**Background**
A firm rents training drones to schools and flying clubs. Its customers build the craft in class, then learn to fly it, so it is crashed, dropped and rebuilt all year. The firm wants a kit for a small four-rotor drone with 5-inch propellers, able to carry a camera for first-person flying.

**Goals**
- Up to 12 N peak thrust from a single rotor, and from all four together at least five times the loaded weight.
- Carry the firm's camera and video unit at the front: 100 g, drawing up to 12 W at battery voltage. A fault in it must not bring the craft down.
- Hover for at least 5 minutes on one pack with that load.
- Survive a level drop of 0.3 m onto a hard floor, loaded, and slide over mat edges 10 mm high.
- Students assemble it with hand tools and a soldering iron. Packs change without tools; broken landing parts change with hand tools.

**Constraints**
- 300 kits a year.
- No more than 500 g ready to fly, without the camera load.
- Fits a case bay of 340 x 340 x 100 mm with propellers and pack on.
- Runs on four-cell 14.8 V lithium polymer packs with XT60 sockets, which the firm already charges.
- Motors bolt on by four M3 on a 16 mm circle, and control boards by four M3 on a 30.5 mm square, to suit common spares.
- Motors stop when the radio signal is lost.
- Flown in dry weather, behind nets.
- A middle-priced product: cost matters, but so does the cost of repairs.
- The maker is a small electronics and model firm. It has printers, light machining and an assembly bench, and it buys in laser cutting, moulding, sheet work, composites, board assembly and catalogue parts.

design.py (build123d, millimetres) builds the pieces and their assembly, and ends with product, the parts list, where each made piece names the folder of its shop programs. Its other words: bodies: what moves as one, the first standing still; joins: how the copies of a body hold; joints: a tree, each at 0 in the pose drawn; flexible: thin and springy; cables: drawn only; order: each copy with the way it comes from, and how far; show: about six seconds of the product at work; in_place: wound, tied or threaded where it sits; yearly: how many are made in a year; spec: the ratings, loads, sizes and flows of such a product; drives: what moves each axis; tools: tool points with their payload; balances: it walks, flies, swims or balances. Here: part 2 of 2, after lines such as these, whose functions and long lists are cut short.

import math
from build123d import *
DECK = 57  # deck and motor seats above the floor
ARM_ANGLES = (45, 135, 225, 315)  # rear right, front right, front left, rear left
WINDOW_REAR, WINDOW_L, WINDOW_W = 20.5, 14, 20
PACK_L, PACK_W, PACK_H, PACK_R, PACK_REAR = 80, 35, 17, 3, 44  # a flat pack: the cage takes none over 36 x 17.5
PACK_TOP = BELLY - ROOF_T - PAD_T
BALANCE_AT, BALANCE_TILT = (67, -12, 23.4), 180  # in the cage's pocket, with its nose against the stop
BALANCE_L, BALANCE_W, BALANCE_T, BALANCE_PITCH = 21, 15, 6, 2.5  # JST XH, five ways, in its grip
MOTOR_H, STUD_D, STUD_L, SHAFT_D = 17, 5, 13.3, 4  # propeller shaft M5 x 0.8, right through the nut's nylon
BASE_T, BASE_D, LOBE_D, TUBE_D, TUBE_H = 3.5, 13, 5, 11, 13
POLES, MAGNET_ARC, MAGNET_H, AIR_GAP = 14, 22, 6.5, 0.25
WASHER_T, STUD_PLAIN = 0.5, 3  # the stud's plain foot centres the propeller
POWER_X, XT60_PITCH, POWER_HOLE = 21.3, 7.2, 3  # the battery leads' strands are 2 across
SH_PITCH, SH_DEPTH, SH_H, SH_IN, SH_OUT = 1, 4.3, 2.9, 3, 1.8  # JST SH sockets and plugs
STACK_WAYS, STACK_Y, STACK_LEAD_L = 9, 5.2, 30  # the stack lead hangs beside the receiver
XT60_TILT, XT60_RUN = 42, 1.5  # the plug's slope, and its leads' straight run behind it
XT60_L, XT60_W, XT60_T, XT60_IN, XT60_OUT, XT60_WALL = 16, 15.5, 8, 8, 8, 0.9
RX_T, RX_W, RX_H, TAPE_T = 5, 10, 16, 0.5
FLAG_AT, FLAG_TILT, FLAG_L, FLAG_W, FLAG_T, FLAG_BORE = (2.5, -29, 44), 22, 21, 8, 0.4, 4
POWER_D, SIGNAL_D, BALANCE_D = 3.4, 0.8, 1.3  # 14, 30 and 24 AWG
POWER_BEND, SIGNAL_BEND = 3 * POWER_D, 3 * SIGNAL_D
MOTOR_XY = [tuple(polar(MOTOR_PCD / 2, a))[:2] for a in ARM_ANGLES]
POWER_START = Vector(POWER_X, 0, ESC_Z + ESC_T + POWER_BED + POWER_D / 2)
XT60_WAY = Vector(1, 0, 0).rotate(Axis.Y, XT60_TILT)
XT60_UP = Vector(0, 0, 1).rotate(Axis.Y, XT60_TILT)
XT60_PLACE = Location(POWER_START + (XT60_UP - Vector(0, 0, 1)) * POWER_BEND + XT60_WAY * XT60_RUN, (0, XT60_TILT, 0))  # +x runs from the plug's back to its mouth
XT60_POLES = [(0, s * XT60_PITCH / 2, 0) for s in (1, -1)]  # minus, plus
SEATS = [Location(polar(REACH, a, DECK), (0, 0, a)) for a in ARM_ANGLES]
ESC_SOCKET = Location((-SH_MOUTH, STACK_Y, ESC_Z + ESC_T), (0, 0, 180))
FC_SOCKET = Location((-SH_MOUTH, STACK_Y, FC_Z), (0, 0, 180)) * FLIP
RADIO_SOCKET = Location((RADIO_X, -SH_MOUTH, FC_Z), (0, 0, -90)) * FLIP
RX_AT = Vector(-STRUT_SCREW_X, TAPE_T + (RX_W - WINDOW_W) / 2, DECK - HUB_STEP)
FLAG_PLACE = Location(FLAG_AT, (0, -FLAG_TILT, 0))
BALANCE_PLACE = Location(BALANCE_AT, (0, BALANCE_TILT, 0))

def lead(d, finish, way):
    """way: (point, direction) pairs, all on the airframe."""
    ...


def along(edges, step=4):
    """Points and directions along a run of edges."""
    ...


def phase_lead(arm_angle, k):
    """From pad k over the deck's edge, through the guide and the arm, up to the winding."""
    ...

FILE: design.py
def stack_lead(k, colour):
    """From the upper plug down into the shelf's window, and up again to the lower plug."""
    low, high = ((place * Pos(SH_OUT, 0, SH_H / 2)).position + Vector(0, (k - (STACK_WAYS - 1) / 2) * SH_PITCH, 0) for place in (ESC_SOCKET, FC_SOCKET))
    r = SIGNAL_BEND
    hang = (STACK_LEAD_L - 3 * math.pi * r - (high.Z - low.Z - 2 * r)) / 2  # the slack that the three bends leave
    over = Edge.make_tangent_arc(high, (-1, 0, 0), high + Vector(-3 * r, 0, -3 * r))
    under = Edge.make_tangent_arc(low + Vector(-3 * r, 0, -r - hang), (0, 0, -1), low + Vector(-r, 0, -r - hang))
    into = Edge.make_tangent_arc(low + Vector(-r, 0, -r), (0, 0, 1), low)
    return lead(SIGNAL_D, f"{colour} rubber", along([over, Edge.make_line(over @ 1, under @ 0), under, Edge.make_line(under @ 1, into @ 0), into], 2))


def loom(d, colours, pitch, points, ways, across, twist=0, gather=1, count=30):
    """Wires side by side along one curve. They start in a row along across, and close up to gather between the ends."""
    spine, side, wires = Edge.make_spline([Vector(p) for p in points], [Vector(w).normalized() for w in ways], scale=False), Vector(across), [[] for _ in colours]
    for i in range(count + 1):
        point, way = spine @ (i / count), spine % (i / count)
        side = (side - way * side.dot(way)).normalized().rotate(Axis((0, 0, 0), way), twist / count * bool(i))
        spread = 1 - (1 - gather) * math.sin(math.pi * i / count)
        for k, wire in enumerate(wires):
            wire.append(point + side * ((k - (len(colours) - 1) / 2) * pitch * spread))
    curves = [Edge.make_spline(wire, [spine % 0, spine % 1], scale=False) for wire in wires]
    return [lead(d, f"{colour} rubber", along([curve], spine.length / count)) for colour, curve in zip(colours, curves)]


def radio_leads():
    plug = (RADIO_SOCKET * Pos(SH_OUT, 0, SH_H / 2)).position
    flag = [(FLAG_PLACE * Pos(0, 0, s * FLAG_W / 2)).position for s in (1, -1)]
    points = [plug, (6, -26, 66), (1.5, -29.5, 59), (0, -29.7, 53), *flag, (1.5, -27.5, 34), (-9, -25.5, 31), (-21, -25, 29.5), (-31, -25, 31.5), (-37, -22, 37), (-39, -16, 43), (-38, -8, 49), RX_AT + Vector(-RX_T / 2, 0, 2.5)]
    return loom(SIGNAL_D, ("red", "black", "red", "black"), SH_PITCH, points, ((0, -1, 0), (1, 0, 0)), (1, 0, 0), gather=0.85)


def pigtail(pole, colour):
    """Stranded wire from the speed controller's pad to the plug's cup, so that the board floats free of the plug."""
    cup = (XT60_PLACE * Pos(pole)).position
    bend = Edge.make_tangent_arc(POWER_START + Vector(pole), (1, 0, 0), cup - XT60_WAY * XT60_RUN)
    return lead(POWER_D, f"{colour} rubber", along([bend, Edge.make_line(bend @ 1, cup)]))


def pack_leads():
    """A slack loop from the socket to the pack, behind the rear left arm."""
    points = [(XT60_PLACE * Pos(XT60_L + XT60_OUT + 3)).position, (60, 0, 33.5), (74, 1.5, 29.5), (83, 14, 28.5), (73, 26, 29), (58, 19, 30), (PACK_REAR, 10, PACK_TOP - PACK_H / 2)]
    return loom(POWER_D, ("red", "black"), XT60_PITCH, points, (XT60_WAY, (-1, 0, 0)), (0, 1, 0), gather=0.55, count=16)


def balance_leads():
    """Back from the pack, and round into the plug in its pocket."""
    points = [(PACK_REAR, -10, 33), (56, -11.5, 33), (67, -12, 33), (70.4, -12, 31.6), (71.8, -12, 28.2), (70.4, -12, 24.8), BALANCE_AT]
    ways = ((1, 0, 0), Plane(BALANCE_PLACE).x_dir)
    return loom(BALANCE_D, ("red", "black", "black", "black", "black"), BALANCE_PITCH, points, ways, (0, 1, 0), gather=0.7, count=16)


def copies(piece, first, last=None):
    return [f"{piece}-{k}" for k in range(first, (last or first) + 1)]


def stator(n):
    return [f"Motor base-{n}", f"Stator core-{n}", f"Stator winding-{n}", *copies("Bearing outer ring", 2 * n - 1, 2 * n)]


def rotor(n):
    return [*[f"{piece}-{n}" for piece in ("Motor bell", "Flux ring", "Motor shaft", "Shaft O-ring", "Shaft washer", "Shaft screw")],
            *copies("Bearing inner ring", 2 * n - 1, 2 * n), *copies("Magnet", POLES * (n - 1) + 1, POLES * n)]


CORNERS = ("rear right", "front right", "front left", "rear left")
PROPS = ("Propeller CW-1", "Propeller CCW-1", "Propeller CW-2", "Propeller CCW-2")
SPIN = (-1, 1, -1, 1)
MOTOR = "brushless outrunner motor 2306, 2450 KV, shaft 5, 16.8 V 40 A"
BATTERY = "lithium polymer pack 4S 14.8 V 850 mAh 150C, flat, with XT60 socket and balance plug"
XT60 = "XT60 plug, male, 60 A lasting, 180 A for seconds, with covered solder cups"
STACK_LEAD = "JST SH plug, 9 ways, 1.0 mm, on the 30 mm stack lead"
PROPELLER = "three-blade propeller 5.1 x 3.2 inch, bore 5, balanced"
TIE = "cable tie 2.5 x 100, nylon, 80 N"
ABOVE, BELOW = (0, 0, 1), (0, 0, -1)


def motor_part(material, finish, grams, **more):
    return {"bought": MOTOR, "material": material, "finish": finish, "grams": grams, **more}


def spin(*turns):
    return {f"{corner} rotor": 360 * hand * n for corner, hand, n in zip(CORNERS, SPIN, turns)}


product = {
    "name": "Educational FPV quadcopter kit",
    "yearly": 300,
    "pieces": {
        "Frame": {"folder": "frame", "material": "PA12", "finish": "#26272a plastic"},
        "Landing strut": {"folder": "landing_strut", "material": "PA12", "finish": "#26272a plastic"},
        "Skid": {"folder": "skid", "material": "PA12", "finish": "#26272a plastic"},
        "Battery cage": {"folder": "battery_cage", "material": "PA12", "finish": "#1b1b1d plastic"},
        "Speed controller": {"folder": "speed_controller", "material": "FR4", "finish": "black plastic"},
        "Flight controller": {"folder": "flight_controller", "material": "FR4", "finish": "black plastic"},
        "Motor base": motor_part("aluminium 7075", "black anodised", 2.4, threads=[{"male": False, "d": 3, "pitch": 0.5, "from": [x, y, 0], "to": [x, y, BASE_T]} for x, y in MOTOR_XY]),
        "Stator core": motor_part("silicon steel", "dark grey paint", 8),
        "Stator winding": motor_part("copper", "copper", 5.5),
        "Bearing outer ring": motor_part("bearing steel", "steel", 0.7),
        "Bearing inner ring": motor_part("bearing steel", "steel", 0.3),
        "Motor bell": motor_part("aluminium 7075", "black anodised", 1.8),
        "Flux ring": motor_part("steel", "black paint", 4.9),
        "Magnet": motor_part("neodymium", "nickel", 0.45),
        "Motor shaft": motor_part("titanium", "steel", 1.4, threads=[{"male": True, "d": STUD_D, "pitch": 0.8, "from": [0, 0, MOTOR_H + STUD_PLAIN], "to": [0, 0, MOTOR_H + STUD_L]}]),
        "Shaft O-ring": motor_part("rubber NBR", "black rubber", 0.02),
        "Shaft washer": motor_part("brass", "brass", 0.1),
        "Shaft screw": motor_part("steel", "blackened steel", 0.3),
        "Propeller CW": {"bought": f"{PROPELLER}, clockwise", "material": "PC", "finish": "#f4581c plastic", "grams": 4.2},
        "Propeller CCW": {"bought": f"{PROPELLER}, anticlockwise", "material": "PC", "finish": "#f4581c plastic", "grams": 4.2},
        "Propeller nut": {"bought": "ISO7040 M5", "finish": "zinc steel"},
        # All M3 screws go in with medium thread locker, which no join names
        "Motor screw": {"bought": "ISO4762 M3x8", "finish": "blackened steel"},
        "Stack screw": {"bought": "ISO4762 M3x20", "finish": "stainless steel"},
        "Gear screw": {"bought": "ISO10642 M3x8", "finish": "blackened steel"},
        "Insert": {"bought": "INSERT M3x5"},
        "Motor sleeve": {"bought": "headed compression limiter M3, knurled, 4.4 x 4.5, bore 3.4, head 6 x 0.5", "material": "stainless steel 303", "finish": "blackened steel", "grams": 0.29},
        "Skid pin": {"bought": "grooved pin ISO 8740 1.5 x 8", "material": "steel", "finish": "blackened steel", "grams": 0.11},
        "Plug tie": {"bought": TIE, "material": "PA6", "finish": "#e08a10 plastic", "grams": 0.2, "flexible": True},
        "Capacitor tie": {"bought": TIE, "material": "PA6", "finish": "black plastic", "grams": 0.2, "flexible": True},
        "Lower grommet": {"bought": "silicone damping grommet M3 for a 4 mm hole, 2 mm board, 6 high when squeezed", "material": "silicone", "finish": "#7d45b5 plastic", "grams": 0.12},
        "Upper grommet": {"bought": "silicone damping grommet M3 for a 4 mm hole, 1.6 mm board, 9.3 high when squeezed", "material": "silicone", "finish": "#c9261e plastic", "grams": 0.2},
        "Stack socket": {"bought": "JST SH socket SM09B-SRSS-TB, 9 ways, 1 A", "material": "PA6", "finish": "#efe9dc plastic", "grams": 0.15},
        "Video socket": {"bought": "JST SH socket SM06B-SRSS-TB, 6 ways, 1 A", "material": "PA6", "finish": "#efe9dc plastic", "grams": 0.12},
        "Radio socket": {"bought": "JST SH socket SM04B-SRSS-TB, 4 ways, 1 A", "material": "PA6", "finish": "#efe9dc plastic", "grams": 0.1},
        "Stack plug": {"bought": STACK_LEAD, "material": "PA6", "finish": "white plastic", "grams": 0.15},
        "Radio plug": {"bought": "JST SH plug, 4 ways, 1.0 mm, on the receiver's lead", "material": "PA6", "finish": "white plastic", "grams": 0.1},
        "Power plug": {"bought": XT60, "material": "PA6", "finish": "#e6ad12 plastic", "grams": 1.4},
        "Power contact": {"bought": XT60, "material": "brass", "finish": "tin", "grams": 1.2},
        "Capacitor": {"bought": "electrolytic capacitor 1000 uF 35 V, low ESR, 13 x 20, sleeved leads", "material": "aluminium", "finish": "#111113 plastic", "grams": 4},
        "Receiver": {"bought": "radio receiver 2.4 GHz, 5 V 0.5 W, ceramic aerial, in shrink sleeve", "material": "FR4", "finish": "white plastic", "grams": 1.5},
        "Receiver tape": {"bought": "double-sided foam tape 4 x 7", "material": "foam", "finish": "dark grey plastic", "grams": 0.02},
        "Flag label": {"bought": "cable flag label 21 x 8, vinyl", "material": "PVC", "finish": "white plastic", "grams": 0.1, "flexible": True},
        "Battery": {"bought": BATTERY, "material": "lithium polymer cells", "finish": "#e4e4e4 plastic", "grams": 103},
        "Battery socket": {"bought": BATTERY, "material": "PA6", "finish": "#e6ad12 plastic", "grams": 3.5},
        "Balance plug": {"bought": BATTERY, "material": "PA6", "finish": "#ececec plastic", "grams": 1.2},
        "Battery pad": {"bought": "self-adhesive non-slip battery pad 62 x 34 x 1.2", "material": "rubber", "finish": "black rubber", "grams": 3.2},
        "Battery strap": {"bought": "back-to-back hook-and-loop strap 16 x 150, without a buckle", "material": "fabric", "finish": "#dcdcdc plastic", "grams": 2, "flexible": True},
    },
    "bodies": {"airframe": ["Frame-1"], **{f"{corner} propeller": [*rotor(n), PROPS[n - 1], f"Propeller nut-{n}"] for n, corner in enumerate(CORNERS, 1)}},
    "joints": [{"name": f"{corner} rotor", "type": "hinge", "on": "airframe", "moves": f"{corner} propeller", "at": list(seat.position), "axis": [0, 0, 1]} for corner, seat in zip(CORNERS, SEATS)],
    # Direct drive: 3.9 mN m an ampere gives 0.06 N m at 15 A and 0.125 N m at 32 A, which lifts 12 N at about 26,000 rpm.
    # Any two motors reach that peak together; all four at once are held to 25 A and 9 N each, which the sagging pack still drives.
    # Hovering with the payload asks 0.013 N m of each motor.
    "drives": [{"joint": f"{corner} rotor", "by": [f"Stator winding-{n}", f"Motor bell-{n}"], "rated": 0.06, "peak": 0.125, "speed": 162000, "brake": False} for n, corner in enumerate(CORNERS, 1)],
    "tools": [{"on": "Frame-1", "at": [-WINDOW_REAR - WINDOW_L - 5, 0, DECK], "payload_kg": 0.1}],
    "balances": True,
    "joins": [
        *[[name, "Frame-1", "press"] for name in copies("Insert", 1, 10)],  # knurled, and melted in with a hot tip
        *[[f"Skid pin-{k + 1}", f"Landing strut-{k // 2 + 1}", "press"] for k in range(4)],
        *[[name, "Frame-1", "press"] for name in copies("Motor sleeve", 1, 16)],  # likewise knurled and melted in
        *[[name, "Speed controller-1", "snap"] for name in copies("Lower grommet", 1, 4)],
        *[[name, "Flight controller-1", "snap"] for name in copies("Upper grommet", 1, 4)],
        *[[name, "Speed controller-1", "solder"] for name in ("Stack socket-1", "Capacitor-1")],
        ["Plug tie-1", "Frame-1", "tie"], ["Plug tie-1", "Power plug-1", "tie"], ["Capacitor tie-1", "Frame-1", "tie"], ["Capacitor tie-1", "Capacitor-1", "tie"],
        *[[name, "Flight controller-1", "solder"] for name in ("Stack socket-2", "Video socket-1", "Radio socket-1")],
        # Plugs hold by their sprung contacts and come out by hand
        ["Stack plug-1", "Stack socket-1", "press"], ["Stack plug-2", "Stack socket-2", "press"], ["Radio plug-1", "Radio socket-1", "press"],
        ["Battery socket-1", "Power contact-1", "press"], ["Battery socket-1", "Power contact-2", "press"],
        ["Balance plug-1", "Battery cage-1", "press"],  # pushed into the cage's pocket, and out by hand
        ["Receiver tape-1", "Frame-1", "glue"], ["Receiver-1", "Receiver tape-1", "glue"], ["Battery pad-1", "Battery cage-1", "glue"],  # self-adhesive, and can be peeled off
        ["Battery strap-1", "Battery cage-1", "tie"], ["Battery strap-1", "Battery-1", "tie"],
    ],
    # Rails
    #   battery 14.8 V (16.8 full): pack, 14 AWG leads, XT60, speed controller; 1000 uF, ceramics and an 18 V suppressor take the braking surges
    #   each motor may draw 32 A; by the shunts, the flight controller holds their sum to 60 A lasting and 100 A for 2 s, within the pack's 127 A
    #   gates 12 V, 0.1 A: regulator on the speed controller, for the four gate drivers
    #   video, battery volts, 1 A (a 12 W unit on a sagging pack): its own 1.5 A fuse on the speed controller, stack lead ways 1 and 2, video socket; nothing that flies the craft hangs on it
    #   logic, battery volts, 0.3 A: a second 1.5 A fuse, stack lead ways 3 and 4, flight controller
    #   5 V, 0.5 A: step-down converter on the flight controller, or USB on the bench, each behind a diode; receiver and 3.3 V regulator
    #   USB: a TVS array behind the socket clamps both data lines and VBUS
    #   3.3 V: a regulator for processor and sensors, 0.2 A; a converter for the four channel controllers, 0.1 A
    #   a flight pack has no fuse or cut-out of its own: the flight controller watches its volts, and the channel controllers cut back when they run hot
    # Drivers and inputs
    #   each motor: a gate driver and six 60 A transistors of the speed controller, each with a gate resistor; three 20 AWG leads through its arm
    #   rotor angle: back-EMF on the idle phase lead; the bridges brake, so there is no encoder and no brake
    #   throttles and current sense: stack lead; gyro and barometer sit on the flight controller
    #   receiver: serial port of the flight controller, by the four-way radio lead
    #   cell volts: five-way balance lead, for the charger
    #   stop: the radio's arming switch or a lost signal turns all bridges off; pulling the XT60 cuts the supply
    "cables": [
        *[phase_lead(angle, k) for angle in ARM_ANGLES for k in range(3)],
        pigtail(XT60_POLES[0], "black"), pigtail(XT60_POLES[1], "red"),
        *pack_leads(),
        *[stack_lead(k, colour) for k, colour in enumerate(("red", "black", "red", "black", "white", "white", "white", "blue", "blue"))],
        *radio_leads(),
        *balance_leads(),
    ],
    "order": [
        {"put": ["Frame-1"]},
        {"put": copies("Insert", 1, 4), "from": ABOVE, "travel": 10},
        {"put": copies("Insert", 5, 10), "from": BELOW, "travel": 10},
        {"put": copies("Motor sleeve", 1, 16), "from": BELOW, "travel": 20},
        *[{"put": stator(n) + rotor(n), "from": ABOVE, "travel": 20} for n in (1, 2, 3, 4)],  # each after its leads are drawn down the arm and out of the guide
        {"put": copies("Motor screw", 1, 16), "from": BELOW, "travel": 25},
        {"put": copies("Landing strut", 1, 2), "from": BELOW, "travel": 15},
        {"put": copies("Gear screw", 1, 4), "from": BELOW, "travel": 45},
        {"group": "cage", "steps": [
            {"put": ["Battery cage-1"]},
            {"put": ["Battery strap-1"], "in_place": "threaded"}]},  # both ends drop through the open roof's slots
        {"put": ["@cage"], "from": BELOW, "travel": 45},
        {"put": copies("Gear screw", 5, 6), "from": BELOW, "travel": 45},
        {"put": copies("Skid", 1, 2), "from": [-1, 0, 0], "travel": 135},
        {"put": ["Skid pin-1", "Skid pin-3"], "from": [0, 1, 0], "travel": 12},
        {"put": ["Skid pin-2", "Skid pin-4"], "from": [0, -1, 0], "travel": 12},
        {"group": "speed controller", "steps": [
            {"put": ["Speed controller-1"]},
            {"put": ["Stack socket-1"], "from": ABOVE, "travel": 10},
            {"put": ["Capacitor-1"], "from": ABOVE, "travel": 20},
            {"put": copies("Lower grommet", 1, 4), "from": ABOVE, "travel": 10}]},
        {"put": ["@speed controller"], "from": ABOVE, "travel": 30},  # then the twelve phase leads are soldered to its pads, from above
        {"put": ["Power plug-1", *copies("Power contact", 1, 2)], "from": list(XT60_UP), "travel": 20},  # and its two leads likewise
        {"put": ["Plug tie-1", "Capacitor tie-1"], "in_place": "tied"},
        {"group": "flight controller", "steps": [
            {"put": ["Flight controller-1"]},
            {"put": ["Stack socket-2", "Video socket-1", "Radio socket-1"], "from": BELOW, "travel": 10},
            {"put": copies("Upper grommet", 1, 4), "from": BELOW, "travel": 12}]},
        {"put": ["@flight controller"], "from": ABOVE, "travel": 20},
        {"put": copies("Stack screw", 1, 4), "from": ABOVE, "travel": 25},
        *[{"put": [plug], "from": [-1, 0, 0], "travel": 8} for plug in copies("Stack plug", 1, 2)],
        {"put": ["Receiver tape-1"], "path": [[0, 3, 0], [0, 0, 30]]},
        {"put": ["Receiver-1"], "path": [[0, 1, 0], [0, 0, 30]]},
        {"put": ["Radio plug-1"], "from": [0, -1, 0], "travel": 8},
        {"put": ["Flag label-1"], "in_place": "wound"},
        {"put": ["Battery pad-1"], "path": [[0, 0, -4], [-70, 0, 0]]},
        {"put": ["Battery-1"], "from": [-1, 0, 0], "travel": 85},  # leads first, with the strap open; it is closed through the arch
        {"put": ["Balance plug-1"], "from": [1, 0, 0], "travel": 20},
        {"put": list(PROPS), "from": ABOVE, "travel": 20},
        {"put": copies("Propeller nut", 1, 4), "from": ABOVE, "travel": 12},
        {"put": ["Battery socket-1"], "from": list(XT60_WAY), "travel": 12},
    ],
    "show": [
        {"move": spin(1, 1, 1, 1), "seconds": 1.2},
        {"move": spin(5, 5, 5, 5), "seconds": 1.5, "steady": True},
        {"move": spin(9, 7, 7, 9), "seconds": 1.1, "steady": True},
        {"move": spin(13, 11, 9, 11), "seconds": 1.1, "steady": True},
        {"move": spin(17, 13, 13, 13), "seconds": 1.1, "steady": True},
    ],
    "spec": {"grams": 440, "volts": 14.8, "loads": [{"on": f"Motor base-{n}", "newtons": 12, "way": ABOVE, "at": list(seat.position)} for n, seat in enumerate(SEATS, 1)]},
}
